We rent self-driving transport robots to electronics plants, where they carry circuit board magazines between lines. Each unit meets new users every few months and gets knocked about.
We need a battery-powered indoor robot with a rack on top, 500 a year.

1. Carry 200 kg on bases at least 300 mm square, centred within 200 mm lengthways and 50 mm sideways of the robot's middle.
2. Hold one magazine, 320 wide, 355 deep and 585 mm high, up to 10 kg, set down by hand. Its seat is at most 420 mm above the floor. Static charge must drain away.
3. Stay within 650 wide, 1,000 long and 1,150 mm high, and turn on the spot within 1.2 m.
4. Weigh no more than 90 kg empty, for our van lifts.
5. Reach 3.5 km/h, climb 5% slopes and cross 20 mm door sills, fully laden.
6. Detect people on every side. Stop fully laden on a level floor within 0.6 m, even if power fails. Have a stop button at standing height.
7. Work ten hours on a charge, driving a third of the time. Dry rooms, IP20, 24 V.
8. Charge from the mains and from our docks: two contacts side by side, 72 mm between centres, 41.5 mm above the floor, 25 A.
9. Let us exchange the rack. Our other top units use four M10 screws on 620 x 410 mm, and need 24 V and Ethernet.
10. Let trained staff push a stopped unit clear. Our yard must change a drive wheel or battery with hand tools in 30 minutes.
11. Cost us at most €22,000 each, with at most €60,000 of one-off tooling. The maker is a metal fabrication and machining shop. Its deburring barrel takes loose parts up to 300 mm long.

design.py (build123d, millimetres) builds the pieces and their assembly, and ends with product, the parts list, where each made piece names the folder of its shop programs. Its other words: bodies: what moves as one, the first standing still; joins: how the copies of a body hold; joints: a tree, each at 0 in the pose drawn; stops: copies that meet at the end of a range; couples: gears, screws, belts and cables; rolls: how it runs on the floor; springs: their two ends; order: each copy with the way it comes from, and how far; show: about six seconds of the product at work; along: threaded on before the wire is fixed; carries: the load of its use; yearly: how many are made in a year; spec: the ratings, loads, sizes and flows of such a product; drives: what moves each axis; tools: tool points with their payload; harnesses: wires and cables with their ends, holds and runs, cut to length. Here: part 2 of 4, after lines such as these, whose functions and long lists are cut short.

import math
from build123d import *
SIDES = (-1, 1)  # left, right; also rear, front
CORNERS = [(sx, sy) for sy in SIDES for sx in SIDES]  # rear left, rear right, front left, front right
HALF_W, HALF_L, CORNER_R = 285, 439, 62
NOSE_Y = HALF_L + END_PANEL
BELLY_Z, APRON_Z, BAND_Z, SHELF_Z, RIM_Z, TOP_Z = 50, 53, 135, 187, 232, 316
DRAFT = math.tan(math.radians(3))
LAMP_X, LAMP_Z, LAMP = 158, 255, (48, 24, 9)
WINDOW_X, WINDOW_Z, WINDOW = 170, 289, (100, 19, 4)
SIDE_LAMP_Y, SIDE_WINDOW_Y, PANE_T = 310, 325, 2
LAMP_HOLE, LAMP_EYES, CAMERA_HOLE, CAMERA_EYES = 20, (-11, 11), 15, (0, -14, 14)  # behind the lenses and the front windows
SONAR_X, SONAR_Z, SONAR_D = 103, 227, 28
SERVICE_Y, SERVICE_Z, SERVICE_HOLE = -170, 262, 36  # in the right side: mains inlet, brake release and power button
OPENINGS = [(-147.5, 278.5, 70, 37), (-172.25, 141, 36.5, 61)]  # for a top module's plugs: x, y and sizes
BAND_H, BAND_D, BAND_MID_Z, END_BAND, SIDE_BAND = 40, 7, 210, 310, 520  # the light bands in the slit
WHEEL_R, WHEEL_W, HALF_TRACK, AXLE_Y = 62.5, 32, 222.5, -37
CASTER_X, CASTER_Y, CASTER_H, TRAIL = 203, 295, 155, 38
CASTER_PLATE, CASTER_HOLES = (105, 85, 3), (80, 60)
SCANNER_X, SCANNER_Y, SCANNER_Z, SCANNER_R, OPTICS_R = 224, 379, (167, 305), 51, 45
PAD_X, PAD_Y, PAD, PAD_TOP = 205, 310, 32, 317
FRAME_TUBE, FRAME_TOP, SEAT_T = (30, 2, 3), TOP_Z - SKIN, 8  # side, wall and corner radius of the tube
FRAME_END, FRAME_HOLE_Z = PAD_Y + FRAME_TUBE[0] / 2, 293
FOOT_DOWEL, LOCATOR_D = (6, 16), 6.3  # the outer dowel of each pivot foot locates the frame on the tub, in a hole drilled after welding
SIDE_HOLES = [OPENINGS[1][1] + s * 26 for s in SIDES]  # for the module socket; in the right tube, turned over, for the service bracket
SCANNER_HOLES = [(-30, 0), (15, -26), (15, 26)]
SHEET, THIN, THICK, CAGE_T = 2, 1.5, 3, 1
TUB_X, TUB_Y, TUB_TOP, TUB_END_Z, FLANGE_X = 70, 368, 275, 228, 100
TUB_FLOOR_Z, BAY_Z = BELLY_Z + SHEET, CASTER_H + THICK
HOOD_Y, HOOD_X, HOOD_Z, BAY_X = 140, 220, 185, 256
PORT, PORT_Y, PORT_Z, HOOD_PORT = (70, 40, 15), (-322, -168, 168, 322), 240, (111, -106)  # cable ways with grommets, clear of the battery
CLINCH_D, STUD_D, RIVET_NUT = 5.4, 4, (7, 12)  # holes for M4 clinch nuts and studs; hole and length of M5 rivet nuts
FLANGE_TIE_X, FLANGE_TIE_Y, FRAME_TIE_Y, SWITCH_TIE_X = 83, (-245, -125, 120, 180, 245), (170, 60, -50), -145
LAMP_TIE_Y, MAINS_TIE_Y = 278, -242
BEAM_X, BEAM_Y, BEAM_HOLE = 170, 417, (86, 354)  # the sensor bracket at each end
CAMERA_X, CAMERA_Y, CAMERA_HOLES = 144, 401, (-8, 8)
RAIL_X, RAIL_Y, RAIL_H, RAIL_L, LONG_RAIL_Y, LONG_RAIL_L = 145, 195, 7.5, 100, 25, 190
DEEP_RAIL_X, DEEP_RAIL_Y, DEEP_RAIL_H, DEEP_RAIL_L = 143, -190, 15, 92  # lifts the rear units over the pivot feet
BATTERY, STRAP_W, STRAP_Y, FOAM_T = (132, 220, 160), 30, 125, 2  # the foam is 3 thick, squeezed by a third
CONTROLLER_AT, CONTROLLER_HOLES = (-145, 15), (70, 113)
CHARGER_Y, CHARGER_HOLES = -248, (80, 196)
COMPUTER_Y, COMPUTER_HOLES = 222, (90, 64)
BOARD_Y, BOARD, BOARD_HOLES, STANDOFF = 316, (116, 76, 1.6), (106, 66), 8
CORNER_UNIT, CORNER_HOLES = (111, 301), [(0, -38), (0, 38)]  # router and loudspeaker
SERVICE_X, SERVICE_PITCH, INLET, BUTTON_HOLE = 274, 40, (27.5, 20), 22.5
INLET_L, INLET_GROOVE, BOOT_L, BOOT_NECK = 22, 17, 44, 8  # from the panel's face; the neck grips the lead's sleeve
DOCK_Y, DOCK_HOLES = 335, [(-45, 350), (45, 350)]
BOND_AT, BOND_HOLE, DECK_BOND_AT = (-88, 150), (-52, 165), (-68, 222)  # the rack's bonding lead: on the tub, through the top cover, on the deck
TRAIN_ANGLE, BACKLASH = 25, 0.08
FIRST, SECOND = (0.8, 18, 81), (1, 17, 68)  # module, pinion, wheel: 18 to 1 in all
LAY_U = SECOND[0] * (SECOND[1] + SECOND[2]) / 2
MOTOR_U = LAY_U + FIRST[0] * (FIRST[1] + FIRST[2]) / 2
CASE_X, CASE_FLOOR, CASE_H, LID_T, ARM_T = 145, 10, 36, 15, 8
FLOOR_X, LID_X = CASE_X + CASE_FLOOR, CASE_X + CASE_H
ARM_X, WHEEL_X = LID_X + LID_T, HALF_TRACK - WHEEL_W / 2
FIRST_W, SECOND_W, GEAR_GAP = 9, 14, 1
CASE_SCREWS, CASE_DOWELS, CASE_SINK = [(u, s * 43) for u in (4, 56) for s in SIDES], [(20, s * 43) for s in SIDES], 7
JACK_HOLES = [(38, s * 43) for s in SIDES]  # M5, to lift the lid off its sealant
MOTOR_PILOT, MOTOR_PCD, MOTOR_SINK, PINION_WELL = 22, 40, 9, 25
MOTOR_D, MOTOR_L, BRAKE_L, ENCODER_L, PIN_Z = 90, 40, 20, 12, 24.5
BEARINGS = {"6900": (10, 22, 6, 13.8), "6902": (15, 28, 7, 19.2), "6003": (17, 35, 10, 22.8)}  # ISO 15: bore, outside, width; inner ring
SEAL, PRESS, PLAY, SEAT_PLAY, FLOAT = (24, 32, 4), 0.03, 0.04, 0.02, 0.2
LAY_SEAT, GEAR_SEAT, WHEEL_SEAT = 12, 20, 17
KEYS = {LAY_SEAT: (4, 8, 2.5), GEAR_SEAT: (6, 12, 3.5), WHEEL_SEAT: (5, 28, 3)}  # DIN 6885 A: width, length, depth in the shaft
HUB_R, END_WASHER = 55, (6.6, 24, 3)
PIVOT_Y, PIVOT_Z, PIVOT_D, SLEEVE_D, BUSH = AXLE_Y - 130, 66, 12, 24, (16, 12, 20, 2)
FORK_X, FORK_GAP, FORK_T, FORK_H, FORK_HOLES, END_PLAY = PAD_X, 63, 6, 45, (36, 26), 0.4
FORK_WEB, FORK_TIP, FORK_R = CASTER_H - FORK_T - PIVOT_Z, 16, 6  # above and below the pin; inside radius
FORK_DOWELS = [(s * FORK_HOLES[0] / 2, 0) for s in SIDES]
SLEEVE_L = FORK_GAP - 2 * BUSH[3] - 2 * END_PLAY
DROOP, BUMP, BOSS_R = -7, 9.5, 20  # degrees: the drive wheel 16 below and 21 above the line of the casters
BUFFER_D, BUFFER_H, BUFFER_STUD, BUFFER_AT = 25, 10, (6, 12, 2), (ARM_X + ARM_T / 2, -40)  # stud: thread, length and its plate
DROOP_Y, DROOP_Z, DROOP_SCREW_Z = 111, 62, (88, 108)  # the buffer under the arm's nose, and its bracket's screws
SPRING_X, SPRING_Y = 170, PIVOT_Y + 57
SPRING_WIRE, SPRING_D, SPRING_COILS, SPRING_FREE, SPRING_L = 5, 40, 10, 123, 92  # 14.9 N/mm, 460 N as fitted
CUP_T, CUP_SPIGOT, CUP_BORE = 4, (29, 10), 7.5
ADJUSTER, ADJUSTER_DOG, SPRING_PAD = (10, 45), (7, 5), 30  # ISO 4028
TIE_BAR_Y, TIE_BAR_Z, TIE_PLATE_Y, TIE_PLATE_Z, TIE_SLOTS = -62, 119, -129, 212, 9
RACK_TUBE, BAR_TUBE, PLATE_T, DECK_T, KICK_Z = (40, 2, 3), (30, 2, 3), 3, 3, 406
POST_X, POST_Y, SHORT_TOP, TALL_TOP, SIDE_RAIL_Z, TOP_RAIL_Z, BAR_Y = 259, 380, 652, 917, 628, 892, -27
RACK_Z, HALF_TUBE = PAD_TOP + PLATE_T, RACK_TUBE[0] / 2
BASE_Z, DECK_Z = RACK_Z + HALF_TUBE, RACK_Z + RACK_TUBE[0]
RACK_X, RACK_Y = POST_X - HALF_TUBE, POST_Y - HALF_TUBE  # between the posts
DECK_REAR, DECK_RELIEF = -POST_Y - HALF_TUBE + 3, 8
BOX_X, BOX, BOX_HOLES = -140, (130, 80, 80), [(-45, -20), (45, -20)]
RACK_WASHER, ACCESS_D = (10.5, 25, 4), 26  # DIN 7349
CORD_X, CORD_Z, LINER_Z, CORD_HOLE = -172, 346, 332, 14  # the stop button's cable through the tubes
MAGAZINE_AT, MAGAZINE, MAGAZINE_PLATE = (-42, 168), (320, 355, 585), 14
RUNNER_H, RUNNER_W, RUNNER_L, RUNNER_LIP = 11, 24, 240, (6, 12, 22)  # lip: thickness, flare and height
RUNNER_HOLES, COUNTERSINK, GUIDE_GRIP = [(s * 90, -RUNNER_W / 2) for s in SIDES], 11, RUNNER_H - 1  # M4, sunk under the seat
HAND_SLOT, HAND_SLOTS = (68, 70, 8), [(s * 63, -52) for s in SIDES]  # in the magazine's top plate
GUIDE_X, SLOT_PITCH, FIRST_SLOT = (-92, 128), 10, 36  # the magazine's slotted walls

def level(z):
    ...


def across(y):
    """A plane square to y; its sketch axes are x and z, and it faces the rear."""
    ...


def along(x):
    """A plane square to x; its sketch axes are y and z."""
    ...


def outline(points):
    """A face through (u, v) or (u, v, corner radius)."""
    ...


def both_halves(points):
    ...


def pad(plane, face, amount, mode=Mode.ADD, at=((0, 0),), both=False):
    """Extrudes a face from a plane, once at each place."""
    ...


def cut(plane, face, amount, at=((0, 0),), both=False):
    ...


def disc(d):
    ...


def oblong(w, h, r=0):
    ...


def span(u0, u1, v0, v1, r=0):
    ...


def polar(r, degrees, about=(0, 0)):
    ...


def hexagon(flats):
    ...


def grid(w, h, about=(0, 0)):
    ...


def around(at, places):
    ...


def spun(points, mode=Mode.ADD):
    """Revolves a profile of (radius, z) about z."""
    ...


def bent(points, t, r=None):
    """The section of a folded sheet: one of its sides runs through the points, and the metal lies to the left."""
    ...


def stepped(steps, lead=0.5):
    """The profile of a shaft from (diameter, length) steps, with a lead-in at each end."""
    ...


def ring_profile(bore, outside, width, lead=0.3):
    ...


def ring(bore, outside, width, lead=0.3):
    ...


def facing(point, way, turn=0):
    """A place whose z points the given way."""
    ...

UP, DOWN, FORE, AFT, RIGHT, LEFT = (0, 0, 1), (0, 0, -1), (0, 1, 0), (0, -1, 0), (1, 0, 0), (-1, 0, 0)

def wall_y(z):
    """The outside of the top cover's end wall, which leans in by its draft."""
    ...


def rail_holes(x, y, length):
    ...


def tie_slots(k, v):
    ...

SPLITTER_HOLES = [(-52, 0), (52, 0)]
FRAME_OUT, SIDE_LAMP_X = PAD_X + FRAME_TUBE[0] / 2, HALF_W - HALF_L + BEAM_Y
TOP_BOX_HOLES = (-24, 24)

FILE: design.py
def runner_section():
    """The flared lip leads a magazine that is set down askew onto its seat."""
    thick, flare, high = RUNNER_LIP
    knee, top = RUNNER_H + 3, RUNNER_H + high
    return [(-RUNNER_W, 0), (thick, 0), (thick, knee), (thick + flare, top), (flare, top), (0, knee), (0, RUNNER_H), (-RUNNER_W, RUNNER_H)]


RUNNERS = [Pos(*MAGAZINE_AT) * Pos(X=s * (MAGAZINE[0] / 2 + 0.5)) * Rot(Z=-90 * s) for s in SIDES]
GUIDE_SCREWS = [tuple((runner * Pos(*hole)).position)[:2] for runner in RUNNERS for hole in RUNNER_HOLES]


def make_magazine_guide():
    """Static-dissipative, and screwed onto a strip of the deck that is masked in anodising."""
    with BuildPart() as guide:
        pad(along(0), outline(runner_section()), RUNNER_L / 2, both=True)
        with Locations(*((x, y, RUNNER_H) for x, y in RUNNER_HOLES)):
            CounterSinkHole(4.5 / 2, COUNTERSINK / 2, counter_sink_angle=90)
    return guide.part


def make_deck():
    """With kick plates at both sides and at the front."""
    x, high, rear, relief = RACK_X, KICK_Z - DECK_Z, DECK_REAR, DECK_RELIEF
    with BuildPart() as deck:
        pad(across(rear), bent([(-x, high), (-x, 0), (x, 0), (x, high)], DECK_T), rear - RACK_Y + relief)
        pad(along(0), bent([(RACK_Y - 10, 0), (RACK_Y, 0), (RACK_Y, high)], DECK_T), x - relief, both=True)
        cut(Plane.XY, oblong(2 * relief, 2 * RACK_TUBE[0]), high, [(s * x, -RACK_Y - RACK_TUBE[0] + 1) for s in SIDES])
        cut(Plane.XY, disc(ACCESS_D), DECK_T, grid(2 * PAD_X, 2 * PAD_Y))  # for the rack's screws
        cut(Plane.XY, span(CORD_X - 4, CORD_X + 90, PAD_Y - 110, PAD_Y - HALF_TUBE, 12), DECK_T)  # hand hole over the stop button's plug
        cut(Plane.XY, disc(CLINCH_D), DECK_T, GUIDE_SCREWS)
        cut(Plane.XY, disc(STUD_D), DECK_T, [DECK_BOND_AT])
    return deck.part


# ======== Drive units: motor, two spur stages and wheel on a sprung leading arm
# The body stands on its four casters. Spring and unit's weight press each drive wheel down with 270 N wherever the load stands (225 at full droop,
#   335 at full bump). That is the most which leaves the empty robot's rear casters down in a stop. A turn of the adjuster gives 10 N; without a rack it is set to 250.
# The pivot lies 130 behind the tyre's contact and 66 above it, so half of a braking force adds to the wheel's load, and half of a driving force comes off it.
# At a friction of 0.6 the pair grips with 465 N in a stop: the motors' ramp of 1.6 m/s2 asks 405 laden (13 N m each, 0.38 m from 1.1 m/s), the spring brakes 288.
#   It pulls with 250 N, to which the controller limits the current; a 5% slope asks 180 laden.

def gear_face(module, teeth):
    """Involute teeth of 20 degrees, one of them on +x."""
    pitch, pressure = module * teeth / 2, math.radians(20)
    base, root, tip = pitch * math.cos(pressure), pitch - 1.25 * module, pitch + module
    start = max(base, root)

    def half_width(r):
        roll = math.acos(base / max(r, base))
        return math.degrees((math.pi * module / 2 - BACKLASH) / (2 * pitch) + math.tan(pressure) - pressure - math.tan(roll) + roll)

    edges, step = [], 360 / teeth
    for k in range(teeth):
        for s in SIDES:
            edges.append(Edge.make_three_point_arc(*(polar(r, k * step + s * half_width(r)) for r in (start, (start + tip) / 2, tip))))
            if start > root:
                edges.append(Edge.make_line(*(polar(r, k * step + s * half_width(r)) for r in (root, start))))
        edges.append(Edge.make_three_point_arc(*(polar(tip, k * step + s * half_width(tip)) for s in (-1, 0, 1))))
        edges.append(Edge.make_line(polar(root, k * step + half_width(root)), polar(root, (k + 1) * step - half_width(root))))
    return Face(Wire(edges))


def keyed_bore(d, width):
    """A reamed bore with lead-ins and a DIN 6885 keyway."""
    key, _, sunk = KEYS[d]
    spun([(0, 0), (d / 2 + 0.3, 0), (d / 2, 0.3), (d / 2, width - 0.3), (d / 2 + 0.3, width), (0, width)], Mode.SUBTRACT)
    cut(Plane.XY, span(0, keyway_top(d), -key / 2, key / 2), width)


def keyway_top(d):
    key, _, sunk = KEYS[d]
    return d / 2 + key - sunk + 0.3


def key_face(d):
    key, length, _ = KEYS[d]
    with BuildSketch(mode=Mode.PRIVATE) as slot:
        SlotOverall(length, key, rotation=90)
    return slot.face()


def key_floor(d):
    return d / 2 - KEYS[d][2]


def key(d):
    with BuildPart() as part:
        pad(along(0), key_face(d), KEYS[d][0])
    return part.part


def blind_thread(d, pitch, z, way, depth):
    """A tapped hole on the axis, with the tap drill's hole and point under it."""
    core, drilled = (d - pitch) / 2, depth + 4 * pitch
    spun([(r, z + way * h) for r, h in ((0, 0), (d / 2, 0), (d / 2, depth), (core, depth), (core, drilled), (0, drilled + 0.6 * core))], Mode.SUBTRACT)


def mirrored(points):
    return points + [(u, -v, r) for u, v, r in reversed(points)]


CASE_FACE = outline(mirrored([(113, 20, 20), (65, 50, 14), (-2, 50, 14), (-41, 24, 32)]))
CAVITY_FACE = span(-37, LAY_U + 36, -36.5, 36.5, 36)
MOTOR_SCREWS = [polar(MOTOR_PCD / 2, angle, (MOTOR_U, 0)) for angle in (-90, 0, 90)]  # from outside: the motor comes off with its pinion, and the case stays shut
CASE_SEATS, LID_SEATS = [("6902", 0), ("6900", LAY_U)], [("6003", 0), ("6900", LAY_U)]
RELIEF, DOWEL_DEPTH = 1, 8


def bearing_seat(name, u, z, way, deeper=0):
    """A G7 seat with a lead-in; its floor is relieved under the inner ring."""
    _, outside, width, _ = BEARINGS[name]
    r, width = (outside + SEAT_PLAY) / 2, width + deeper
    profile = [(0, 0), (r + 0.3, 0), (r, 0.3), (r, width), (r - 2, width), (r - 2, width + RELIEF), (0, width + RELIEF)]
    revolve(Plane.XZ * outline([(u + q, z + way * h) for q, h in profile]), Axis((u, 0, 0), UP), mode=Mode.SUBTRACT)


def make_gear_case():
    with BuildPart() as case:
        pad(Plane.XY, CASE_FACE, CASE_H)
        cut(level(CASE_FLOOR), CAVITY_FACE, CASE_H)
        cut(level(CASE_FLOOR), disc(PINION_WELL), CASE_H, [(MOTOR_U, 0)])
        for name, u in CASE_SEATS:
            bearing_seat(name, u, CASE_FLOOR, -1, FLOAT)
        cut(Plane.XY, disc(MOTOR_PILOT + SEAT_PLAY), CASE_FLOOR, [(MOTOR_U, 0)])
        cut(Plane.XY, disc(5.5), CASE_H, MOTOR_SCREWS)
        cut(Plane.XY, disc(6.6), CASE_H, CASE_SCREWS)
        cut(Plane.XY, disc(11), CASE_SINK, CASE_SCREWS)
        cut(level(CASE_H), disc(4 - PRESS), -DOWEL_DEPTH, CASE_DOWELS)
    return case.part


def make_gear_lid():
    with BuildPart() as lid:
        pad(Plane.XY, CASE_FACE, LID_T)
        for name, u in LID_SEATS:
            bearing_seat(name, u, 0, 1)
        cut(Plane.XY, disc(SEAL[1] + SEAT_PLAY), LID_T)
        cut(Plane.XY, disc(6.6), LID_T, CASE_SCREWS)
        cut(Plane.XY, disc(4), LID_T, CASE_DOWELS)
        cut(Plane.XY, disc(5), LID_T, JACK_HOLES)
        cut(Plane.XY, disc(5.5), LID_T, MOTOR_SCREWS)
        cut(level(LID_T), disc(10), -MOTOR_SINK, MOTOR_SCREWS)
    return lid.part


PINION_HUB, PINION_L, PINION_Z = 12, 19, CASE_FLOOR + 0.5


def make_motor_pinion():
    with BuildPart() as pinion:
        pad(Plane.XY, gear_face(*FIRST[:2]), FIRST_W + 1)
        pad(Plane.XY, disc(PINION_HUB), PINION_L)
        cut(Plane.XY, disc(8), PINION_L)
        cut(along(0), disc(2), PINION_HUB, [(0, PIN_Z - PINION_Z)], both=True)
    return pinion.part


def keyed_gear(module, teeth, width, bore):
    with BuildPart() as gear:
        pad(Plane.XY, gear_face(module, teeth), width)
        keyed_bore(bore, width)
    return gear.part


def make_lay_gear():
    return keyed_gear(FIRST[0], FIRST[2], FIRST_W, LAY_SEAT)


def make_output_gear():
    return keyed_gear(SECOND[0], SECOND[2], SECOND_W, GEAR_SEAT)


JOURNAL = 0.01  # k5
LAY_STEPS = [(10 + JOURNAL, 6), (LAY_SEAT - 0.4, GEAR_GAP), (LAY_SEAT + PRESS, FIRST_W), (SECOND[0] * (SECOND[1] + 2), SECOND_W + GEAR_GAP), (13, GEAR_GAP), (10 + JOURNAL, 6)]
LAY_X = FLOOR_X - LAY_STEPS[0][1]
LAY_KEY_Z = FLOOR_X + GEAR_GAP + FIRST_W / 2 - LAY_X
LAY_TEETH_Z = LAY_KEY_Z + FIRST_W / 2


def make_layshaft():
    profile = stepped(LAY_STEPS)
    with BuildPart() as shaft:
        spun([(0, 0), *profile, (0, profile[-1][1])])
        cut(level(LAY_TEETH_Z), disc(2 * LAY_SEAT), SECOND_W + GEAR_GAP)
        pad(level(LAY_TEETH_Z), gear_face(*SECOND[:2]), SECOND_W + GEAR_GAP)
        cut(along(key_floor(LAY_SEAT)), key_face(LAY_SEAT), 5, [(0, LAY_KEY_Z)])
    return shaft.part


SLEEVE_X, SLEEVE_CONE = LID_X + BEARINGS["6003"][2], (1, 2)
OUTPUT_STEPS = [(15 + JOURNAL, 7), (17, FIRST_W + 1.5 * GEAR_GAP), (GEAR_SEAT - 0.4, GEAR_GAP / 2), (GEAR_SEAT + PRESS, SECOND_W), (22, GEAR_GAP),
                (17 + JOURNAL, SLEEVE_X - LID_X), (WHEEL_SEAT - 0.02, WHEEL_X + WHEEL_W - 0.5 - SLEEVE_X)]
OUTPUT_X = FLOOR_X - OUTPUT_STEPS[0][1]
GEAR_X = LID_X - GEAR_GAP - SECOND_W
OUTPUT_KEYS = {GEAR_SEAT: GEAR_X + SECOND_W / 2 - OUTPUT_X, WHEEL_SEAT: WHEEL_X + WHEEL_W / 2 - 1 - OUTPUT_X}
END_THREAD = 15


def make_output_shaft():
    profile = stepped(OUTPUT_STEPS)
    with BuildPart() as shaft:
        spun([(0, 0), *profile, (0, profile[-1][1])])
        blind_thread(6, 1, profile[-1][1], -1, END_THREAD)
        for d, z in OUTPUT_KEYS.items():
            cut(along(key_floor(d)), key_face(d), 5, [(0, z)])
    return shaft.part


def make_seal_sleeve():
    """Hardened and ground. Its cone opens the seal's lip, and the wheel is clamped through it onto the bearing."""
    r, (rise, run) = SEAL[0] / 2, SLEEVE_CONE
    with BuildPart() as sleeve:
        spun(ring_profile(WHEEL_SEAT, SEAL[0], WHEEL_X - SLEEVE_X))
        spun([(r - rise, 0), (r, 0), (r, run)], Mode.SUBTRACT)
    return sleeve.part


def make_wheel_hub():
    with BuildPart() as hub:
        pad(Plane.XY, disc(2 * HUB_R), WHEEL_W)
        keyed_bore(WHEEL_SEAT, WHEEL_W)
    return hub.part


def make_tyre():
    with BuildPart() as tyre:
        spun([(HUB_R, 0), (WHEEL_R, 0, 4), (WHEEL_R, WHEEL_W, 4), (HUB_R, WHEEL_W)])
    return tyre.part


def on_train(u, v):
    """A place on the gear case, as y and z."""
    p = Vector(u, v).rotate(Axis.Z, TRAIN_ANGLE)
    return AXLE_Y + p.X, WHEEL_R + p.Y


def on_arm(y, z, swing):
    """The place on the arm that comes to y and z when it has swung so far."""
    p = Vector(y - PIVOT_Y, z - PIVOT_Z).rotate(Axis.Z, -swing)
    return PIVOT_Y + p.X, PIVOT_Z + p.Y


def arm_face():
    """Its crown meets the hood's buffer. Its nose passes under the motor's screws and lands on the droop buffer."""
    crown, sole = HOOD_Z - THICK - BUFFER_H, DROOP_Z + BUFFER_H
    nose = [(*on_arm(DROOP_Y + dy, sole + dz, DROOP), r) for dy, dz, r in ((-30, 14, 14), (10, 12, 5), (10, 0, 3), (-20, 0, 8))]
    return outline([(*on_train(76, -52), 12), (*on_train(-4, -52), 14), (AXLE_Y - 45, PIVOT_Z - BOSS_R, 20),
                    *((PIVOT_Y - BOSS_R, PIVOT_Z + s * BOSS_R, BOSS_R - 1) for s in SIDES), (AXLE_Y - 50, PIVOT_Z + BOSS_R, 15), (TIE_BAR_Y - 14, TIE_BAR_Z + 4, 12),
                    *((*on_arm(BUFFER_AT[1] + s * 17, crown, BUMP), 5) for s in SIDES), (*on_train(71, 52), 8), (*on_train(71, -27), 5), (*on_train(82, -32), 5), *nose])


def make_swing_arm():
    with BuildPart() as arm:
        pad(along(0), arm_face(), ARM_T / 2, both=True)
        cut(along(0), disc(SEAL[1] - 4), ARM_T, [on_train(0, 0)], both=True)
        cut(along(0), disc(SLEEVE_D + 0.2), ARM_T, [(PIVOT_Y, PIVOT_Z)], both=True)
        for d, places in ((6, CASE_SCREWS), (4, CASE_DOWELS)):
            cut(along(0), disc(d), ARM_T, [on_train(*p) for p in places], both=True)
    return arm.part


def make_spring_seat():
    """Welded to the inside of the arm. The origin is on the spring's axis."""
    r, reach = SPRING_D / 2, ARM_X - SPRING_X
    with BuildPart() as seat:
        pad(Plane.XY, outline([(reach, -r), (reach, r), (-r, r, r - 1), (-r, -r, r - 1)]), SEAT_T)
        cut(Plane.XY, disc(6), SEAT_T)
    return seat.part


def make_spring_pad():
    """Welded under the hood's roof; the adjuster runs in it."""
    with BuildPart() as plate:
        pad(Plane.XY, oblong(SPRING_PAD, SPRING_PAD, 4), SEAT_T)
        cut(Plane.XY, disc(ADJUSTER[0]), SEAT_T)
    return plate.part


CUP_PROFILE = stepped([(SPRING_D, CUP_T), CUP_SPIGOT], 1)


def make_spring_cup():
    """Its spigot centres the spring. The lower one is screwed to the seat; the upper one sits on the adjuster's dog point."""
    with BuildPart() as cup:
        spun([(CUP_BORE / 2, 0), *CUP_PROFILE, (CUP_BORE / 2, CUP_PROFILE[-1][1])])
    return cup.part


def make_drive_spring():
    with BuildPart() as spring:
        pad(Plane.XY, disc(SPRING_D), SPRING_L)
        cut(Plane.XY, disc(SPRING_D - 2 * SPRING_WIRE), SPRING_L)
    return spring.part


def make_droop_bracket():
    """Screwed to the hood's front wall once the arm has been swung up against its spring."""
    wall = HOOD_Y - THICK - FORK_T
    with BuildPart() as bracket:
        pad(along(0), bent([(wall, DROOP_SCREW_Z[1] + 10), (wall, DROOP_Z), (DROOP_Y - 14, DROOP_Z)], FORK_T, 7.5), BUFFER_D / 2, both=True)
        cut(level(DROOP_Z), disc(BUFFER_STUD[0]), -FORK_T, [(0, DROOP_Y)])
        cut(across(wall), disc(6), -FORK_T, [(0, z) for z in DROOP_SCREW_Z])
    return bracket.part


def make_tie_bar():
    """It holds the three leads just behind the motor's plugs."""
    with BuildPart() as bar:
        pad(Plane.XY, outline([(TUB_X + 4, -8, 4), (ARM_X, -8), (ARM_X, 8), (TUB_X + 4, 8, 4)]), THICK / 2, both=True)
        cut(Plane.XY, oblong(3, 7, 1), THICK, tie_slots(0, 0), both=True)
    return bar.part


def make_pivot_sleeve():
    return ring(BUSH[0], SLEEVE_D, SLEEVE_L, 0.5)


def make_pivot_fork():
    x = FORK_GAP / 2
    with BuildPart() as fork:
        pad(across(0), bent([(-x, -FORK_TIP), (-x, FORK_WEB), (x, FORK_WEB), (x, -FORK_TIP)], FORK_T, FORK_R), FORK_H / 2, both=True)
        cut(along(0), disc(PIVOT_D), FORK_GAP, both=True)  # reamed in line after bending
        cut(level(FORK_WEB), disc(9), FORK_T, grid(*FORK_HOLES))
        cut(level(FORK_WEB), disc(FOOT_DOWEL[0]), FORK_T, FORK_DOWELS)
    return fork.part


PIN_HEAD, PIN_GRIP, CLIP_GROOVE, PIN_TAIL = (16, 3), FORK_GAP + 2 * FORK_T + 0.6, (9, 1.15), 3.5  # groove to DIN 6799
PIN_STEPS = [PIN_HEAD, (PIVOT_D - PLAY, PIN_GRIP), CLIP_GROOVE, (PIVOT_D - PLAY, PIN_TAIL)]


def make_pivot_pin():
    profile = stepped(PIN_STEPS)
    with BuildPart() as pin:
        spun([(0, 0), *profile, (0, profile[-1][1])])
    return pin.part


# ======== Bought parts

def screw(size):
    """ISO 4762 cap screw, ISO 7380 button screw or ISO 10642 countersunk screw, such as "ISO7380 M4x8"."""
    d, length = map(float, size.split("M")[1].split("x"))
    r, tip = d / 2, min(0.12 * d, 0.6)
    if size.startswith("ISO4762"):
        head, flats, high = {4: 7, 5: 8.5, 6: 10, 8: 13, 10: 16}[d] / 2, {4: 3, 5: 4, 6: 5, 8: 6, 10: 8}[d], d
        crown = [(r, 0), (head, 0), (head, 0.9 * d), (head - 0.09 * d, d)]
    elif size.startswith("ISO10642"):
        head, flats, high = 1.12 * d, {4: 2.5}[d], 0.62 * d
        crown = [(r, -high), (head, 0)]
    else:
        head, flats, high = {3: 5.7, 4: 7.6, 5: 9.5, 6: 10.5, 8: 14}[d] / 2, {3: 2, 4: 2.5, 5: 3, 6: 4, 8: 5}[d], 0.55 * d
        crown = [(r, 0), (head, 0), (head, 0.15 * high), (0.91 * head, 0.4 * high), (0.42 * head, high)]
    with BuildPart() as part:
        spun([(0, -length), (r - tip, -length), (r, tip - length), *crown, (0, crown[-1][1])])
        cut(level(crown[-1][1]), hexagon(flats), -0.55 * high)
    return part.part


def make_spring_adjuster():
    """z = 0 is the shoulder over its dog point."""
    (d, length), (dog, point) = ADJUSTER, ADJUSTER_DOG
    with BuildPart() as part:
        pad(Plane.XY, disc(d), length - point)
        pad(Plane.XY, disc(dog), -point)
        cut(level(length - point), hexagon(5), -6)
    return part.part


def nut(d, flats, high):
    with BuildPart() as part:
        pad(Plane.XY, hexagon(flats), high)
        cut(Plane.XY, disc(d), high)
    return part.part


def make_clinch_nut():
    with BuildPart() as part:
        spun([(2, -0.9), (CLINCH_D / 2, -0.9), (CLINCH_D / 2, 0), (3.95, 0), (3.95, 2), (2, 2)])
    return part.part


def make_buffer():
    """z = 0 is its mounting face."""
    with BuildPart() as buffer:
        pad(level(-BUFFER_H), disc(BUFFER_D), BUFFER_H - BUFFER_STUD[2])
    return buffer.part


def make_buffer_stud():
    d, length, plate = BUFFER_STUD
    with BuildPart() as part:
        spun([(0, -plate), (BUFFER_D / 2, -plate), (BUFFER_D / 2, 0), (d / 2, 0), (d / 2, length - 0.6), (d / 2 - 0.6, length), (0, length)])
    return part.part


def make_cord_liner():
    r, length = CORD_HOLE / 2 - 0.05, POST_Y - PAD_Y + RACK_TUBE[0] + 1
    with BuildPart() as liner:
        spun([(4.5, 2), (r + 1.5, 2), (r + 1.5, 0), (r, 0), (r, 1 - length), (r - 1, -length), (4.5, -length)])
    return liner.part


def dowel(d, length):
    with BuildPart() as part:
        spun([(0, 0), *stepped([(d, length)], d / 10), (0, length)])
    return part.part


def inner_ring(name):
    bore, _, width, split_at = BEARINGS[name]
    return ring(bore, split_at, width)


def outer_ring(name):
    _, outside, width, split_at = BEARINGS[name]
    return ring(split_at + 0.1, outside, width)


def make_pivot_bush():
    outside, length, flange, thick = BUSH
    r = (outside + 0.04) / 2  # s7
    with BuildPart() as bush:
        spun([(PIVOT_D / 2, thick), (flange / 2, thick), (flange / 2, 0), (r, 0), (r, thick - length), (PIVOT_D / 2, thick - length)])
    return bush.part


def make_pivot_clip():
    with BuildPart() as clip:
        pad(Plane.XY, disc(18.5), 1.1)
        cut(Plane.XY, disc(CLIP_GROOVE[0]), 1.1)
        cut(Plane.XY, span(0, 10, -3.8, 3.8), 1.1)
    return clip.part


def grommet(hole, lip, bore, sheet):
    with BuildPart() as part:
        pad(Plane.XY, hole, -sheet)
        pad(Plane.XY, lip, 2)
        pad(level(-sheet), lip, -2)
        cut(Plane.XY, bore, sheet + 2, both=True)
    return part.part


def port_grommet(sheet):
    w, h, r = PORT
    return grommet(oblong(w, h, r), oblong(w + 3, h + 3, r + 1.5), oblong(w - 4, h - 4, r - 2), sheet)


def round_grommet(hole):
    return grommet(disc(hole), disc(hole + 3), disc(hole - 5), SHEET)


def tube_cap(section, hole=0):
    side, wall, r = section
    with BuildPart() as cap:
        pad(Plane.XY, oblong(side, side, r), 3)
        fillet(cap.faces().sort_by(Axis.Z)[-1].edges(), 1.5)
        pad(Plane.XY, oblong(side - 2 * wall, side - 2 * wall, r - wall), -10)
        cut(Plane.XY, oblong(side - 4 * wall, side - 4 * wall, 1), -10)
        if hole:
            pad(level(3), disc(hole + 6), 6)
            cut(Plane.XY, disc(hole), 9)
    return cap.part


# ---- Casters: origin on the swivel's axis, in the mounting face

CASTER_AXLE = (-TRAIL, WHEEL_R - CASTER_H)


def make_caster_plate():
    with BuildPart() as plate:
        pad(Plane.XY, oblong(*CASTER_PLATE[:2], 10), -CASTER_PLATE[2])
        cut(Plane.XY, disc(9), -CASTER_PLATE[2], grid(*CASTER_HOLES))
        spun([(0, -3), (35, -3), (35, -8), (32, -11), (8, -11), (8, -17), (14, -17), (14, -20), (0, -20)])  # ball race and king pin
    return plate.part


def make_caster_fork():
    inside, t = WHEEL_W / 2 + 3, 2.5
    y, z = CASTER_AXLE
    with BuildPart() as fork:
        spun([(8.05, -11.05), (35, -11.05, 4), (35, -24), (32, -24), (32, -16.95), (8.05, -16.95)])
        for s in SIDES:
            pad(along(s * inside), outline([(26, -16), (24, -44, 15), (y + 2, z - 19, 10), (y - 18, z - 2, 10), (-22, -44, 20), (-26, -16)]), s * t)
            pad(along(s * (inside + t)), hexagon(13), s * 5, at=[CASTER_AXLE])
        pad(along(0), disc(12), inside, at=[CASTER_AXLE], both=True)
    return fork.part


def make_caster_wheel():
    half, r = WHEEL_W / 2, WHEEL_R - 11
    side = [(6.03, half + 2.9), (17, half + 2.9), (20, half - 6), (r - 7, half - 6), (r - 4, half), (r, half)]
    with BuildPart() as wheel:
        spun(side + [(q, -z) for q, z in reversed(side)])
    return wheel.part


def make_caster_tyre():
    half, r = WHEEL_W / 2, WHEEL_R - 11
    with BuildPart() as tyre:
        spun([(r, -half), (WHEEL_R, -half, 9), (WHEEL_R, half, 9), (r, half)])
    return tyre.part


def make_drag_chain():
    with BuildPart() as chain:
        pad(Plane.XY, span(-6, 6, -16, 7, 3), -1.5)
        cut(Plane.XY, disc(4.5), -1.5)
        for k in range(4):
            link = Plane(Pos(0, -11, -1.2) * Rot(X=-32) * Pos(0, 0, -8 - 13.2 * k) * Rot(Z=90 * (k % 2)) * Rot(X=90))
            pad(link, oblong(11, 17, 5) - oblong(7, 13, 3), 1, both=True)
    return chain.part


# ---- Electrical units. Each port: plug, mouth, way out, row of pins and, for terminals, how many and their pitch

SOCKETS = {"SB50": (36, 16.5, 15), "MR60 3": (19.5, 8.5, 8), "USB-A": (13, 6, 12), "USB-B": (9, 8.5, 9), "USB-C": (9, 3.5, 6.5), "RJ45": (14, 13.5, 13),
           "M12 8": (12, 12, 9), "M8 4": (8, 8, 7), "SMA": (8.2, 8.2, 4), "JST PH 2": (6.3, 5, 4.5), "JST PH 3": (8.3, 5, 4.5), "JST PH 4": (10.3, 5, 4.5), "JST PA 8": (18.5, 5.8, 4.5),
           "Micro-Fit 2x1": (4.5, 7.4, 6), "Micro-Fit 2x2": (7.4, 7.4, 6), "Micro-Fit 2x3": (10.4, 7.4, 6), "Micro-Fit 2x4": (13.4, 7.4, 6), "Micro-Fit 2x6": (19.4, 7.4, 6),
           "pluggable 5.08 3": (15.8, 15.5, 8)}
PORTS = {
    "Battery": {"data": ("Micro-Fit 2x2", (30, 92, BATTERY[2]), UP, RIGHT)},
    "Battery plug": {"out": ("SB50", (0, 22, 10), FORE, RIGHT)},
    "Breaker": {"in": ("ferrule", (-33, 0, 60), UP, FORE, 2, 18), "out": ("ferrule", (43, 0, 40), RIGHT, FORE, 2, 9), "charge": ("ferrule", (33, 13, 60), UP, FORE, 2, 9)},
    "Latching relay": {"in": ("ferrule", (43, -8, 22), RIGHT, FORE, 1, 14), "out": ("ferrule", (33, -10, 60), UP, FORE, 1, 14), "coil": ("ferrule", (33, 8, 60), UP, FORE, 2, 6)},
    "Contactor": {"main": ("ferrule", (43, 0, 22), RIGHT, FORE, 1, 14), "link": ("ferrule", (-33, 0, 70), UP, FORE, 1, 14), "coil": ("ferrule", (33, 0, 70), UP, FORE, 6, 6)},
    "Charge relay": {"in": ("ferrule", (-43, 0, 22), LEFT, FORE, 2, 14), "out": ("ferrule", (33, 0, 70), UP, FORE, 2, 14), "coil": ("ferrule", (-33, 0, 70), UP, FORE, 2, 6)},
    "Converter": {"all": ("ferrule", (-33, 0, 76), UP, FORE, 4, 8)},
    "Safety controller": {"io": ("ferrule", (-33, 15, 72), UP, FORE, 16, 3.5), "front": ("Micro-Fit 2x4", (33, 28, 72), UP, FORE),
                          "rear": ("Micro-Fit 2x4", (-33, -33, 72), UP, FORE), "speed": ("Micro-Fit 2x3", (33, -28, 72), UP, FORE),
                          "aux": ("ferrule", (33, 0, 72), UP, FORE, 9, 3.5), "network": ("RJ45", (-30, -45, 28), AFT, RIGHT)},
    "Terminal row": {"power": ("ferrule", (-30, 50, 34), LEFT, FORE, 3, 8), "charger": ("ferrule", (-30, -40, 34), LEFT, FORE, 2, 8),
                     "dock": ("ferrule", (18, 62, 42), UP, FORE, 2, 8), "control": ("ferrule", (-18, 35, 42), UP, FORE, 16, 5),
                     "left brake": ("ferrule", (-18, -56, 42), UP, FORE, 2, 5), "right brake": ("ferrule", (-18, -72, 42), UP, FORE, 2, 5)},
    "Motor controller": {"supply": ("ferrule", (41, -15, 12), RIGHT, FORE, 2, 10), "left": ("MR60 3", (-22, -42, 25), UP, RIGHT), "right": ("MR60 3", (5, -22, 25), UP, FORE),
                         "io": ("Micro-Fit 2x3", (28, -40, 25), UP, FORE),
                         "feedback": ("Micro-Fit 2x6", (-5, 42, 25), UP, FORE), "data": ("USB-B", (-25, 12, 25), UP, FORE)},
    "Encoder box": {"left": ("JST PA 8", (-28, -20, 12), AFT, RIGHT), "right": ("JST PA 8", (28, -20, 12), AFT, RIGHT),
                    "speed": ("Micro-Fit 2x3", (0, -20, 12), AFT, RIGHT), "feedback": ("Micro-Fit 2x6", (10, 20, 12), FORE, RIGHT)},
    "Computer": {"left camera": ("USB-A", (-15, 24, 100), FORE, RIGHT), "right camera": ("USB-A", (15, 24, 100), FORE, RIGHT), "front scanner": ("USB-A", (-40, 24, 84), FORE, RIGHT),
                 "board": ("USB-A", (0, 24, 62), FORE, RIGHT), "rear scanner": ("USB-A", (40, -24, 104), AFT, RIGHT), "network": ("RJ45", (18, -24, 102), AFT, RIGHT),
                 "drive": ("USB-A", (-5, -24, 104), AFT, RIGHT), "supply": ("Micro-Fit 2x1", (45, 0, 113), UP, FORE),
                 "module": ("RJ45", (-30, -24, 102), AFT, RIGHT), "battery": ("Micro-Fit 2x2", (0, -24, 50), AFT, RIGHT)},
    "Router": {"network": ("RJ45", (-12, -22, 26), UP, FORE), "safety": ("RJ45", (-26, -2, 26), UP, FORE), "supply": ("Micro-Fit 2x1", (-28, 24, 26), UP, FORE),
               "front": ("SMA", (-10, 24, 26), UP, FORE), "rear": ("SMA", (12, -25, 26), UP, FORE)},
    "Loudspeaker": {"in": ("JST PH 2", (-24, 24, 30), UP, FORE)},
    "Charger": {"out": ("ferrule", (25, 75, 62), UP, FORE, 2, 10), "mains": ("pluggable 5.08 3", (-10, -7, 62), UP, FORE), "inhibit": ("Micro-Fit 2x1", (20, 40, 62), UP, FORE)},
    "Mains inlet": {"out": ("ferrule", (0, 0, -INLET_L), DOWN, RIGHT, 3, 7)},
    "Dock block": {"out": ("ferrule", (0, 0, 10), UP, RIGHT, 2, 16)},
    "Main switch": {"main": ("ferrule", (0, 0, -32), DOWN, FORE, 3, 9)},
    "Top socket": {"top": ("M12 8", (18, -7, TOP_Z - FRAME_HOLE_Z), UP, RIGHT), "in": ("Micro-Fit 2x3", (33, -3, -4), RIGHT, FORE)},
    "Module socket": {"supply": ("M8 4", (0, -12, 10), UP, FORE), "data": ("RJ45", (-6, 11, 10), UP, FORE),
                      "in": ("Micro-Fit 2x1", (16.5, 12, -6), RIGHT, FORE), "network": ("RJ45", (16.5, -8, -7), RIGHT, FORE)},
    "Power button": {"contacts": ("ferrule", (0, 0, -26), DOWN, RIGHT, 2, 7)},
    "Release button": {"contacts": ("ferrule", (0, 0, -26), DOWN, RIGHT, 5, 3.5)},
    "Aerial": {"in": ("SMA", (0, 0, -11), DOWN, RIGHT)},
    "Scanner": {"safety": ("M12 8", (54, -36, -42), RIGHT, FORE), "data": ("M8 4", (54, -36, -60), RIGHT, FORE)},
    "Camera": {"left": ("USB-C", (-24, 4, 12), LEFT, FORE), "right": ("USB-C", (24, 4, 12), RIGHT, FORE)},
    "Ultrasonic sensor": {"in": ("JST PH 3", (0, 0, -12), DOWN, RIGHT)},
    "Lamp": {"in": ("JST PH 2", (0, 0, -11), DOWN, RIGHT)},
    "End light strip": {"in": ("JST PH 4", (25 - END_BAND / 2, 0, -7), DOWN, RIGHT)},
    "Side light strip": {"in": ("JST PH 4", (25 - SIDE_BAND / 2, 0, -7), DOWN, RIGHT)},
    "Motor stator": {"phases": ("MR60 3", (MOTOR_D / 2 + 9, 0, -MOTOR_L / 2), RIGHT, UP)},
    "Brake": {"coil": ("Micro-Fit 2x1", (44, 0, -BRAKE_L / 2), RIGHT, UP)},
    "Encoder": {"out": ("JST PA 8", (32, 0, -ENCODER_L / 2), RIGHT, FORE)},
}


def ports(unit):
    for plug, mouth, way, row, *pins in PORTS[unit].values():
        plane = Plane(mouth, x_dir=row, z_dir=way)
        if pins:
            count, pitch = pins
            cut(plane, disc(min(pitch - 1.5, 6)), -1, [((k - (count - 1) / 2) * pitch, 0) for k in range(count)])
        else:
            w, h, deep = SOCKETS[plug]
            cut(plane, disc(w) if plug.startswith(("M12", "M8", "SMA")) else oblong(w, h), -deep)
            pad(plane.offset(-deep), oblong(w / 2, h / 4), deep - 1)  # contact carrier


def make_motor_stator():
    r = MOTOR_D / 2
    with BuildPart() as stator:
        spun([(4.03, 3), (MOTOR_PILOT / 2 - 0.5, 3), (MOTOR_PILOT / 2 - 0.02, 2.5), (MOTOR_PILOT / 2 - 0.02, 0), (r, 0, 2), (r, -MOTOR_L, 2), (4.03, -MOTOR_L),
              (4.03, -34), (26, -34), (26, -11), (4.03, -11)])
        pad(along(r - 4), oblong(12, 28, 2), 13, at=[(0, -MOTOR_L / 2)])
        cut(Plane.XY, disc(5), -10, MOTOR_THREADS)
        ports("Motor stator")
    return stator.part


MOTOR_THREADS = [polar(MOTOR_PCD / 2, 45 + 90 * k) for k in range(4)]


def make_motor_rotor():
    """Shaft, magnet drum, brake disc and code disc."""
    r, tip, brake, code = 3.99, PINION_Z + PINION_L, -MOTOR_L - 4, -MOTOR_L - BRAKE_L - 4
    with BuildPart() as rotor:
        spun([(0, tip), (r - 0.4, tip), (r, tip - 0.4), (r, -11.1), (7, -11.1), (7, -12), (25.5, -12), (25.5, -33), (7, -33), (7, -33.9), (r, -33.9),
              (r, brake), (28, brake), (28, brake - 3), (r, brake - 3), (r, code), (17, code), (17, code - 1.5), (0, code - 1.5)])
        cut(along(0), disc(2), r, [(0, PIN_Z)], both=True)
    return rotor.part


def make_brake():
    with BuildPart() as brake:
        spun([(5, 0), (37, 0), (37, -BRAKE_L, 2), (5, -BRAKE_L), (5, -7.3), (29, -7.3), (29, -3.7), (5, -3.7)])
        pad(along(34), oblong(13, 11, 1), 10, at=[(0, -BRAKE_L / 2)])
        ports("Brake")
    return brake.part


def make_encoder():
    with BuildPart() as encoder:
        spun([(19, 0), (24, 0), (24, -ENCODER_L, 2), (0, -ENCODER_L), (0, -8), (19, -8)])
        pad(along(20), oblong(23, 9, 1), 12, at=[(0, -ENCODER_L / 2)])
        ports("Encoder")
    return encoder.part


def rail(length, high=RAIL_H):
    """Top-hat rail 35 wide to EN 60715."""
    with BuildPart() as part:
        pad(across(0), outline(both_halves([(13.5, 0), (13.5, high - 1), (17.5, high - 1), (17.5, high), (12.5, high), (12.5, 1)])), length / 2, both=True)
        cut(Plane.XY, disc(4.5), 1, rail_holes(0, 0, length))
    return part.part


def rail_body(wide, half, high, nose):
    """A housing that clips over the rail's lips; z = 0 is the top of the rail."""
    pad(across(0), outline(both_halves([(17.55, 0), (17.55, -1.05), (17, -1.05), (18, -4), (half, -4), (half, high, 2), (half / 2, high), (half / 2 - 1, high + nose, 1)])), wide / 2, both=True)


def rail_unit(unit, wide, high, modules=1, levers=False):
    pitch = wide / modules
    with BuildPart() as part:
        rail_body(wide, 43, high, 12)
        middles = [(0, (k - (modules - 1) / 2) * pitch) for k in range(modules)]
        cut(level(high + 12), oblong(32, pitch - 3, 1), -1, middles)
        if levers:
            pad(level(high + 11), oblong(8, pitch - 6, 2), 8, at=middles)
        ports(unit)
    return part.part


def make_terminal_row():
    with BuildPart() as row:
        rail_body(168, 30, 42, 3)
        cut(level(45), oblong(26, 0.8), -2.5, [(0, 8 * k) for k in range(-10, 11)])
        ports("Terminal row")
    return row.part


def footed_unit(unit, size, foot, holes, r=4):
    """A housing on a base plate with screw holes."""
    pad(Plane.XY, oblong(*foot, 3), SHEET)
    pad(Plane.XY, oblong(*size[:2], r), size[2])
    cut(Plane.XY, disc(4.5), SHEET, holes)
    ports(unit)


def make_motor_controller():
    with BuildPart() as controller:
        footed_unit("Motor controller", (82, 102, 25), (82, 123), grid(*CONTROLLER_HOLES))
    return controller.part


def make_computer():
    with BuildPart() as computer:
        footed_unit("Computer", (114, 48, 113), (104, 76), grid(*COMPUTER_HOLES), 6)
        cut(level(113), oblong(3, 36), -2, [(8 * k, 0) for k in range(-5, 4)])
    return computer.part


def make_charger():
    with BuildPart() as charger:
        footed_unit("Charger", (108, 182, 62), (100, 208), grid(*CHARGER_HOLES), 12)
        cut(level(62), oblong(70, 3), -2, [(0, -70 + 8 * k) for k in range(6)])
    return charger.part


def make_router():
    with BuildPart() as router:
        footed_unit("Router", (70, 64, 26), (70, 86), CORNER_HOLES)
    return router.part


def make_loudspeaker():
    with BuildPart() as speaker:
        footed_unit("Loudspeaker", (66, 64, 30), (70, 86), CORNER_HOLES)
        spun([(0, 30), (25, 30), (9, 21), (0, 24)], Mode.SUBTRACT)
    return speaker.part


def make_encoder_box():
    with BuildPart() as box:
        footed_unit("Encoder box", (92, 40, 24), (114, 30), SPLITTER_HOLES)
    return box.part


SOCKET_BOX = 2 * (PAD_Y - FRAME_TUBE[0] / 2 - OPENINGS[0][1])


def make_top_socket():
    with BuildPart() as box:
        pad(level(-32), oblong(66, SOCKET_BOX, 3), 40)
        pad(level(8), disc(16), TOP_Z - FRAME_HOLE_Z - 8, at=[PORTS["Top socket"]["top"][1][:2]])
        cut(across(0), disc(5.5), 20, [(dx, 0) for dx in TOP_BOX_HOLES], both=True)
        ports("Top socket")
    return box.part

def make_module_socket():
    with BuildPart() as box:
        pad(level(-17), oblong(SOCKET_BOX, 66, 3), 27)
        cut(along(0), disc(5.5), 20, [(y - OPENINGS[1][1], 0) for y in SIDE_HOLES], both=True)
        ports("Module socket")
    return box.part


def panel_switch(unit, head):
    """z = 0 is the front of its panel."""
    spun([(0, -26), (10, -26), (10, -12), (11, -12), (11, 0), (14.5, 0), (14.5, 5, 2), *head])
    ports(unit)


def make_power_button():
    with BuildPart() as button:
        panel_switch("Power button", [(11, 5), (11, 7, 1), (0, 7)])
    return button.part


def make_release_button():
    """A lock barrel: it is worked only by the key, which the service staff keep."""
    with BuildPart() as switch:
        panel_switch("Release button", [(9, 5), (8, 11, 1), (0, 11)])
        cut(level(11), oblong(2, 8), -14)
    return switch.part


def make_aerial():
    with BuildPart() as aerial:
        spun([(0, -11), (5, -11), (5, 0), (18, 0), (17, 14, 4), (0, 14)])
        ports("Aerial")
    return aerial.part


def make_battery():
    with BuildPart() as battery:
        pad(Plane.XY, oblong(*BATTERY[:2], 6), BATTERY[2])
        fillet(battery.faces().sort_by(Axis.Z)[-1].edges(), 3)
        ports("Battery")
    return battery.part


def foam_pad(length, width):
    with BuildPart() as cushion:
        pad(along(0), oblong(length, width, 5), FOAM_T)
    return cushion.part


def make_tie_mount():
    with BuildPart() as mount:
        pad(Plane.XY, oblong(19, 19, 2), 1.5)
        pad(along(0), span(-5, 5, 1.5, 5) - span(-2.5, 2.5, 1.5, 3.5), 3, both=True)
    return mount.part


def make_battery_plug():
    with BuildPart() as plug:
        pad(Plane.XY, oblong(40, 44, 1), 20)
        ports("Battery plug")
    return plug.part


def make_mains_inlet():
    w, h = INLET
    with BuildPart() as inlet:
        pad(Plane.XY, oblong(w + 4, h + 4, 2), 2.5)
        pad(Plane.XY, oblong(w - 0.1, h - 0.1, 1), -INLET_L)
        cut(level(-INLET_GROOVE), oblong(12, 1.4), 2.5, [(0, s * h / 2) for s in SIDES])  # for the boot's barbs
        pad(across(0), outline(both_halves([(w / 2 + 0.5, -SHEET - 0.05), (w / 2 - 0.1, -9)])), 4, both=True)  # catches
        cut(level(2.5), outline(both_halves([(12, -8), (12, 3), (7, 8)])), -17)
        pad(level(-14.5), oblong(2, 4), 12, at=[(-7, -2), (0, 2), (7, -2)])
        ports("Mains inlet")
    return inlet.part


def make_inlet_boot():
    """It shuts in the inlet's terminals and the wires' ends, and comes off only with a tool. z = 0 is the front of the panel."""
    (w, h), wall, mouth = INLET, 1.5, 5 - INLET_GROOVE
    with BuildPart() as boot:
        pad(level(mouth), oblong(w + 2 * wall, h + 2 * wall, 1 + wall), -BOOT_L - mouth)
        pad(level(-BOOT_L), disc(13), -BOOT_NECK)
        cut(level(mouth), oblong(w, h, 1), wall - BOOT_L - mouth)
        cut(level(wall - BOOT_L), disc(6.6), -BOOT_NECK - wall)
        for s in SIDES:
            pad(along(0), outline([(s * h / 2, -INLET_GROOVE), (s * (h / 2 - 0.6), -INLET_GROOVE), (s * h / 2, 2 - INLET_GROOVE)]), 5, both=True)
    return boot.part


DOCK_NOSE, DOCK_PROUD = NOSE_Y + 2 - DOCK_Y, 1  # the contacts meet the dock 3 before the cover does
DOCK_PAD, DOCK_PADS = (46, 13), [(s * 36, -8.5) for s in SIDES]  # side by side, as the apron is plain and the bar too low to stack them


def make_dock_block():
    with BuildPart() as block:
        pad(Plane.XY, span(-76, 76, -18, DOCK_NOSE, 8), -17)
        pad(Plane.XY, oblong(40, 20, 4), 10)
        cut(Plane.XY, disc(5), -12, [(x, y - DOCK_Y) for x, y in DOCK_HOLES])
        cut(across(DOCK_NOSE), oblong(*DOCK_PAD), 2, DOCK_PADS)
        ports("Dock block")
    return block.part


def make_dock_contact():
    with BuildPart() as contact:
        pad(across(DOCK_PROUD), oblong(*DOCK_PAD), 2 + DOCK_PROUD)
    return contact.part


def make_main_switch():
    """z = 0 is the back of its panel."""
    with BuildPart() as switch:
        pad(Plane.XY, oblong(46, 46, 5), -32)
        pad(Plane.XY, disc(22), 9)
        pad(level(9), oblong(6, 6), 8)  # square spindle
        ports("Main switch")
    return switch.part


def make_switch_knob():
    with BuildPart() as knob:
        spun([(0, 0), (17, 0), (17, 6, 2), (0, 6)])
        pad(along(0), outline(both_halves([(17, 5), (16, 16, 4)])), 4.5, both=True)
        cut(Plane.XY, oblong(6, 6), 8)
    return knob.part


def make_scanner():
    """It hangs head down; z = 0 is its mounting face."""
    body = SCANNER_Z[1] - RIM_Z + 2
    with BuildPart() as scanner:
        with BuildSketch():
            with Locations((1.5, 0)):
                SlotOverall(2 * SCANNER_R + 3, 2 * SCANNER_R)
        extrude(amount=-body)
        pad(along(20), oblong(22, 36, 3), 34, at=[(-36, -49)])  # system plug
        cut(Plane.XY, disc(5), -10, SCANNER_HOLES)
        ports("Scanner")
    return scanner.part


def make_scanner_head():
    top, r = RIM_Z - 2 - SCANNER_Z[0], OPTICS_R
    with BuildPart() as head:
        spun([(0, 0), (r, 0, 3), (r, 24), (r - 3, 25), (r - 10, top - 8), (r, top - 5), (r, top), (0, top)])
    return head.part


def make_camera():
    with BuildPart() as camera:
        pad(across(-6), oblong(48, 24, 4), -34, at=[(0, 12)])
        cut(across(28), disc(9), 1, [(x, WINDOW_Z - TUB_TOP - SHEET) for x in CAMERA_EYES])
        cut(Plane.XY, disc(3), 6, [(dx, 0) for dx in CAMERA_HOLES])
        ports("Camera")
    return camera.part


SONAR_L = NOSE_Y - 2 - BEAM_Y


def make_ultrasonic_sensor():
    with BuildPart() as sensor:
        spun([(0, -12), (9, -12), (9, 0), (SONAR_D / 2, 0), (SONAR_D / 2, SONAR_L, 3), (7, SONAR_L), (7, SONAR_L - 2), (0, SONAR_L - 2)])
        ports("Ultrasonic sensor")
    return sensor.part


def make_transducer():
    with BuildPart() as face:
        pad(Plane.XY, disc(14), 2)
    return face.part


def make_lamp():
    with BuildPart() as lamp:
        pad(Plane.XY, oblong(LAMP[0] - 2, LAMP[1] - 2, LAMP[2] - 1), 14)
        pad(Plane.XY, disc(10), -11)
        ports("Lamp")
    return lamp.part


def light_strip(unit, length):
    with BuildPart() as strip:
        pad(Plane.XY, oblong(length - 10, 12), 1)
        pad(level(1), oblong(5, 5), 1.6, at=[(25 * k, 0) for k in range(1 - length // 50, length // 50)])
        pad(Plane.XY, oblong(14, 7.5), -7, at=[PORTS[unit]["in"][1][:2]])
        ports(unit)
    return strip.part


def make_interface_board():
    with BuildPart() as board:
        pad(Plane.XY, oblong(*BOARD[:2]), BOARD[2])
        cut(Plane.XY, disc(3.2), BOARD[2], grid(*BOARD_HOLES))
    return board.part


# ---- On the rack

GLAND_Z, GLAND_L = 42, 18


def make_button_box():
    with BuildPart() as box:
        pad(Plane.XY, oblong(*BOX[:2], 6), BOX[2])
        fillet(box.faces().sort_by(Axis.Z)[-1].edges(), 3)
        cut(level(BOX[2] - 18), oblong(BOX[0] + 2, BOX[1] + 2) - oblong(BOX[0] - 1.6, BOX[1] - 1.6, 5), 0.8)  # the lid's seam
        pad(along(-BOX[0] / 2), hexagon(15), -GLAND_L, at=[(0, GLAND_Z)])
        cut(Plane.XY, disc(5), 12, BOX_HOLES)
    return box.part


def make_stop_button():
    with BuildPart() as button:
        spun([(0, 0), (14, 0), (14, 8), (10, 8), (10, 16), (19, 18), (19, 30, 5), (0, 32)])
    return button.part


def make_push_button():
    with BuildPart() as button:
        spun([(0, 0), (14.5, 0), (14.5, 7, 2), (11, 7), (11, 9, 1), (0, 9)])
    return button.part


def make_magazine_frame():
    w, length, high = MAGAZINE
    with BuildPart() as frame:
        for z in (0, high - MAGAZINE_PLATE):
            pad(level(z), oblong(w, length, 4), MAGAZINE_PLATE)
        pad(Plane.XY, oblong(20, 20, 2), high, at=grid(w - 22, length - 22))
        pad(Plane.XY, disc(6), high, at=[(0, s * (length / 2 - 5)) for s in SIDES])  # stop rods
        cut(level(high), oblong(*HAND_SLOT), -MAGAZINE_PLATE, HAND_SLOTS)
    return frame.part


def make_magazine_wall():
    """x = 0 is its slotted face."""
    length, high = MAGAZINE[1] - 20, MAGAZINE[2] - 2 * MAGAZINE_PLATE
    with BuildPart() as wall:
        pad(level(MAGAZINE_PLATE), span(0, 10, -length / 2, length / 2), high)
        cut(across(0), span(0, 3.5, 0, 4), length / 2, [(0, FIRST_SLOT + k * SLOT_PITCH) for k in range(50)], both=True)
    return wall.part


def make_carried_board():
    with BuildPart() as board:
        pad(Plane.XY, oblong(GUIDE_X[1] - GUIDE_X[0] + 6, MAGAZINE[1] - 25), 1.6)
        pad(level(1.6), oblong(44, 60), 9, at=[(-70, -100), (-15, 90), (30, -20), (75, 100)])
    return board.part


# ======== Where each copy stands

HALF_TURNS = [Rot(Z=0), Rot(Z=180)]  # front then rear, or right then left


def both_ends(*places):
    return [turn * place for turn in HALF_TURNS for place in places]


def upright_at(places, z):
    return [Pos(x, y, z) for x, y in places]


def in_drives(x, places=((0, 0),), then=Location(), swing=0):
    """Places in the left and the right drive unit: x runs along the gear train and z outward."""
    return [Plane((side * x, AXLE_Y, WHEEL_R), x_dir=(0, *polar(1, TRAIN_ANGLE)), z_dir=(side, 0, 0)).location * Pos(*p) * Rot(Z=side * swing) * then
            for side in SIDES for p in places]


def on_pivots(x, way=1):
    return [facing((side * x, PIVOT_Y, PIVOT_Z), (side * way, 0, 0)) for side in SIDES]


def on_forks(places, z, then=Location()):
    return [Pos(x, y, z) * then for side in SIDES for x, y in around((side * FORK_X, PIVOT_Y), places)]


def on_springs(z, then=Location()):
    return [Pos(side * SPRING_X, SPRING_Y, z) * turn * then for side, turn in zip(SIDES, reversed(HALF_TURNS))]


def on_end(x, y, z):
    """Facing forward, with x level."""
    return Pos(x, y, z) * Rot(X=-90)


def in_top_cover(x, z, half=HALF_L):
    return Pos(x, wall_y(z) + half - HALF_L, z) * Rot(X=math.degrees(math.atan(DRAFT)) - 90)


def in_sides(y, z):
    return both_ends(*(Rot(Z=-90) * in_top_cover(s * y, z, HALF_W) for s in SIDES))


def on_service(y):
    return along(SERVICE_X).location * Pos(y, SERVICE_Z)


FLIP, LAY, MOTOR = Rot(X=180), [(LAY_U, 0)], [(MOTOR_U, 0)]
MESH = Rot(Z=180 / FIRST[1])  # half a tooth
SOCKET_SWING = 135  # the motor's sockets look to the rear
CASTERS = upright_at(grid(2 * CASTER_X, 2 * CASTER_Y), CASTER_H)
SHORT_RAILS, DEEP_RAILS = ([(s * x, y) for s in SIDES] for x, y in ((RAIL_X, RAIL_Y), (DEEP_RAIL_X, DEEP_RAIL_Y)))
ON_RAIL, ON_DEEP_RAIL, ON_FLANGE, ON_DECK = BAY_Z + RAIL_H, BAY_Z + DEEP_RAIL_H, TUB_TOP + SHEET, DECK_Z + DECK_T
PADS = grid(2 * PAD_X, 2 * PAD_Y)
BUFFERS = [Pos(s * BUFFER_AT[0], BUFFER_AT[1], HOOD_Z - THICK) for s in SIDES] + [Pos(s * BUFFER_AT[0], DROOP_Y, DROOP_Z) * FLIP for s in SIDES]
SIDE_LAMPS = [Pos(sx * SIDE_LAMP_X, sy * SIDE_LAMP_Y, LAMP_Z) * Rot(Z=-90 * sx) for sx, sy in CORNERS]
LAMPS = both_ends(*(on_end(s * LAMP_X, BEAM_Y, LAMP_Z) for s in SIDES)) + [place * on_end(0, 0, 0) for place in SIDE_LAMPS]
AERIALS = both_ends(on_end(0, BEAM_Y, LAMP_Z))  # outside all steel, behind the plastic cover
MODULE_X = FRAME_TUBE[0] / 2 - PAD_X + SOCKET_BOX / 2
CROSS_TIES = [(SWITCH_TIE_X, -PAD_Y), *grid(2 * PAD_X, 2 * LAMP_TIE_Y)]
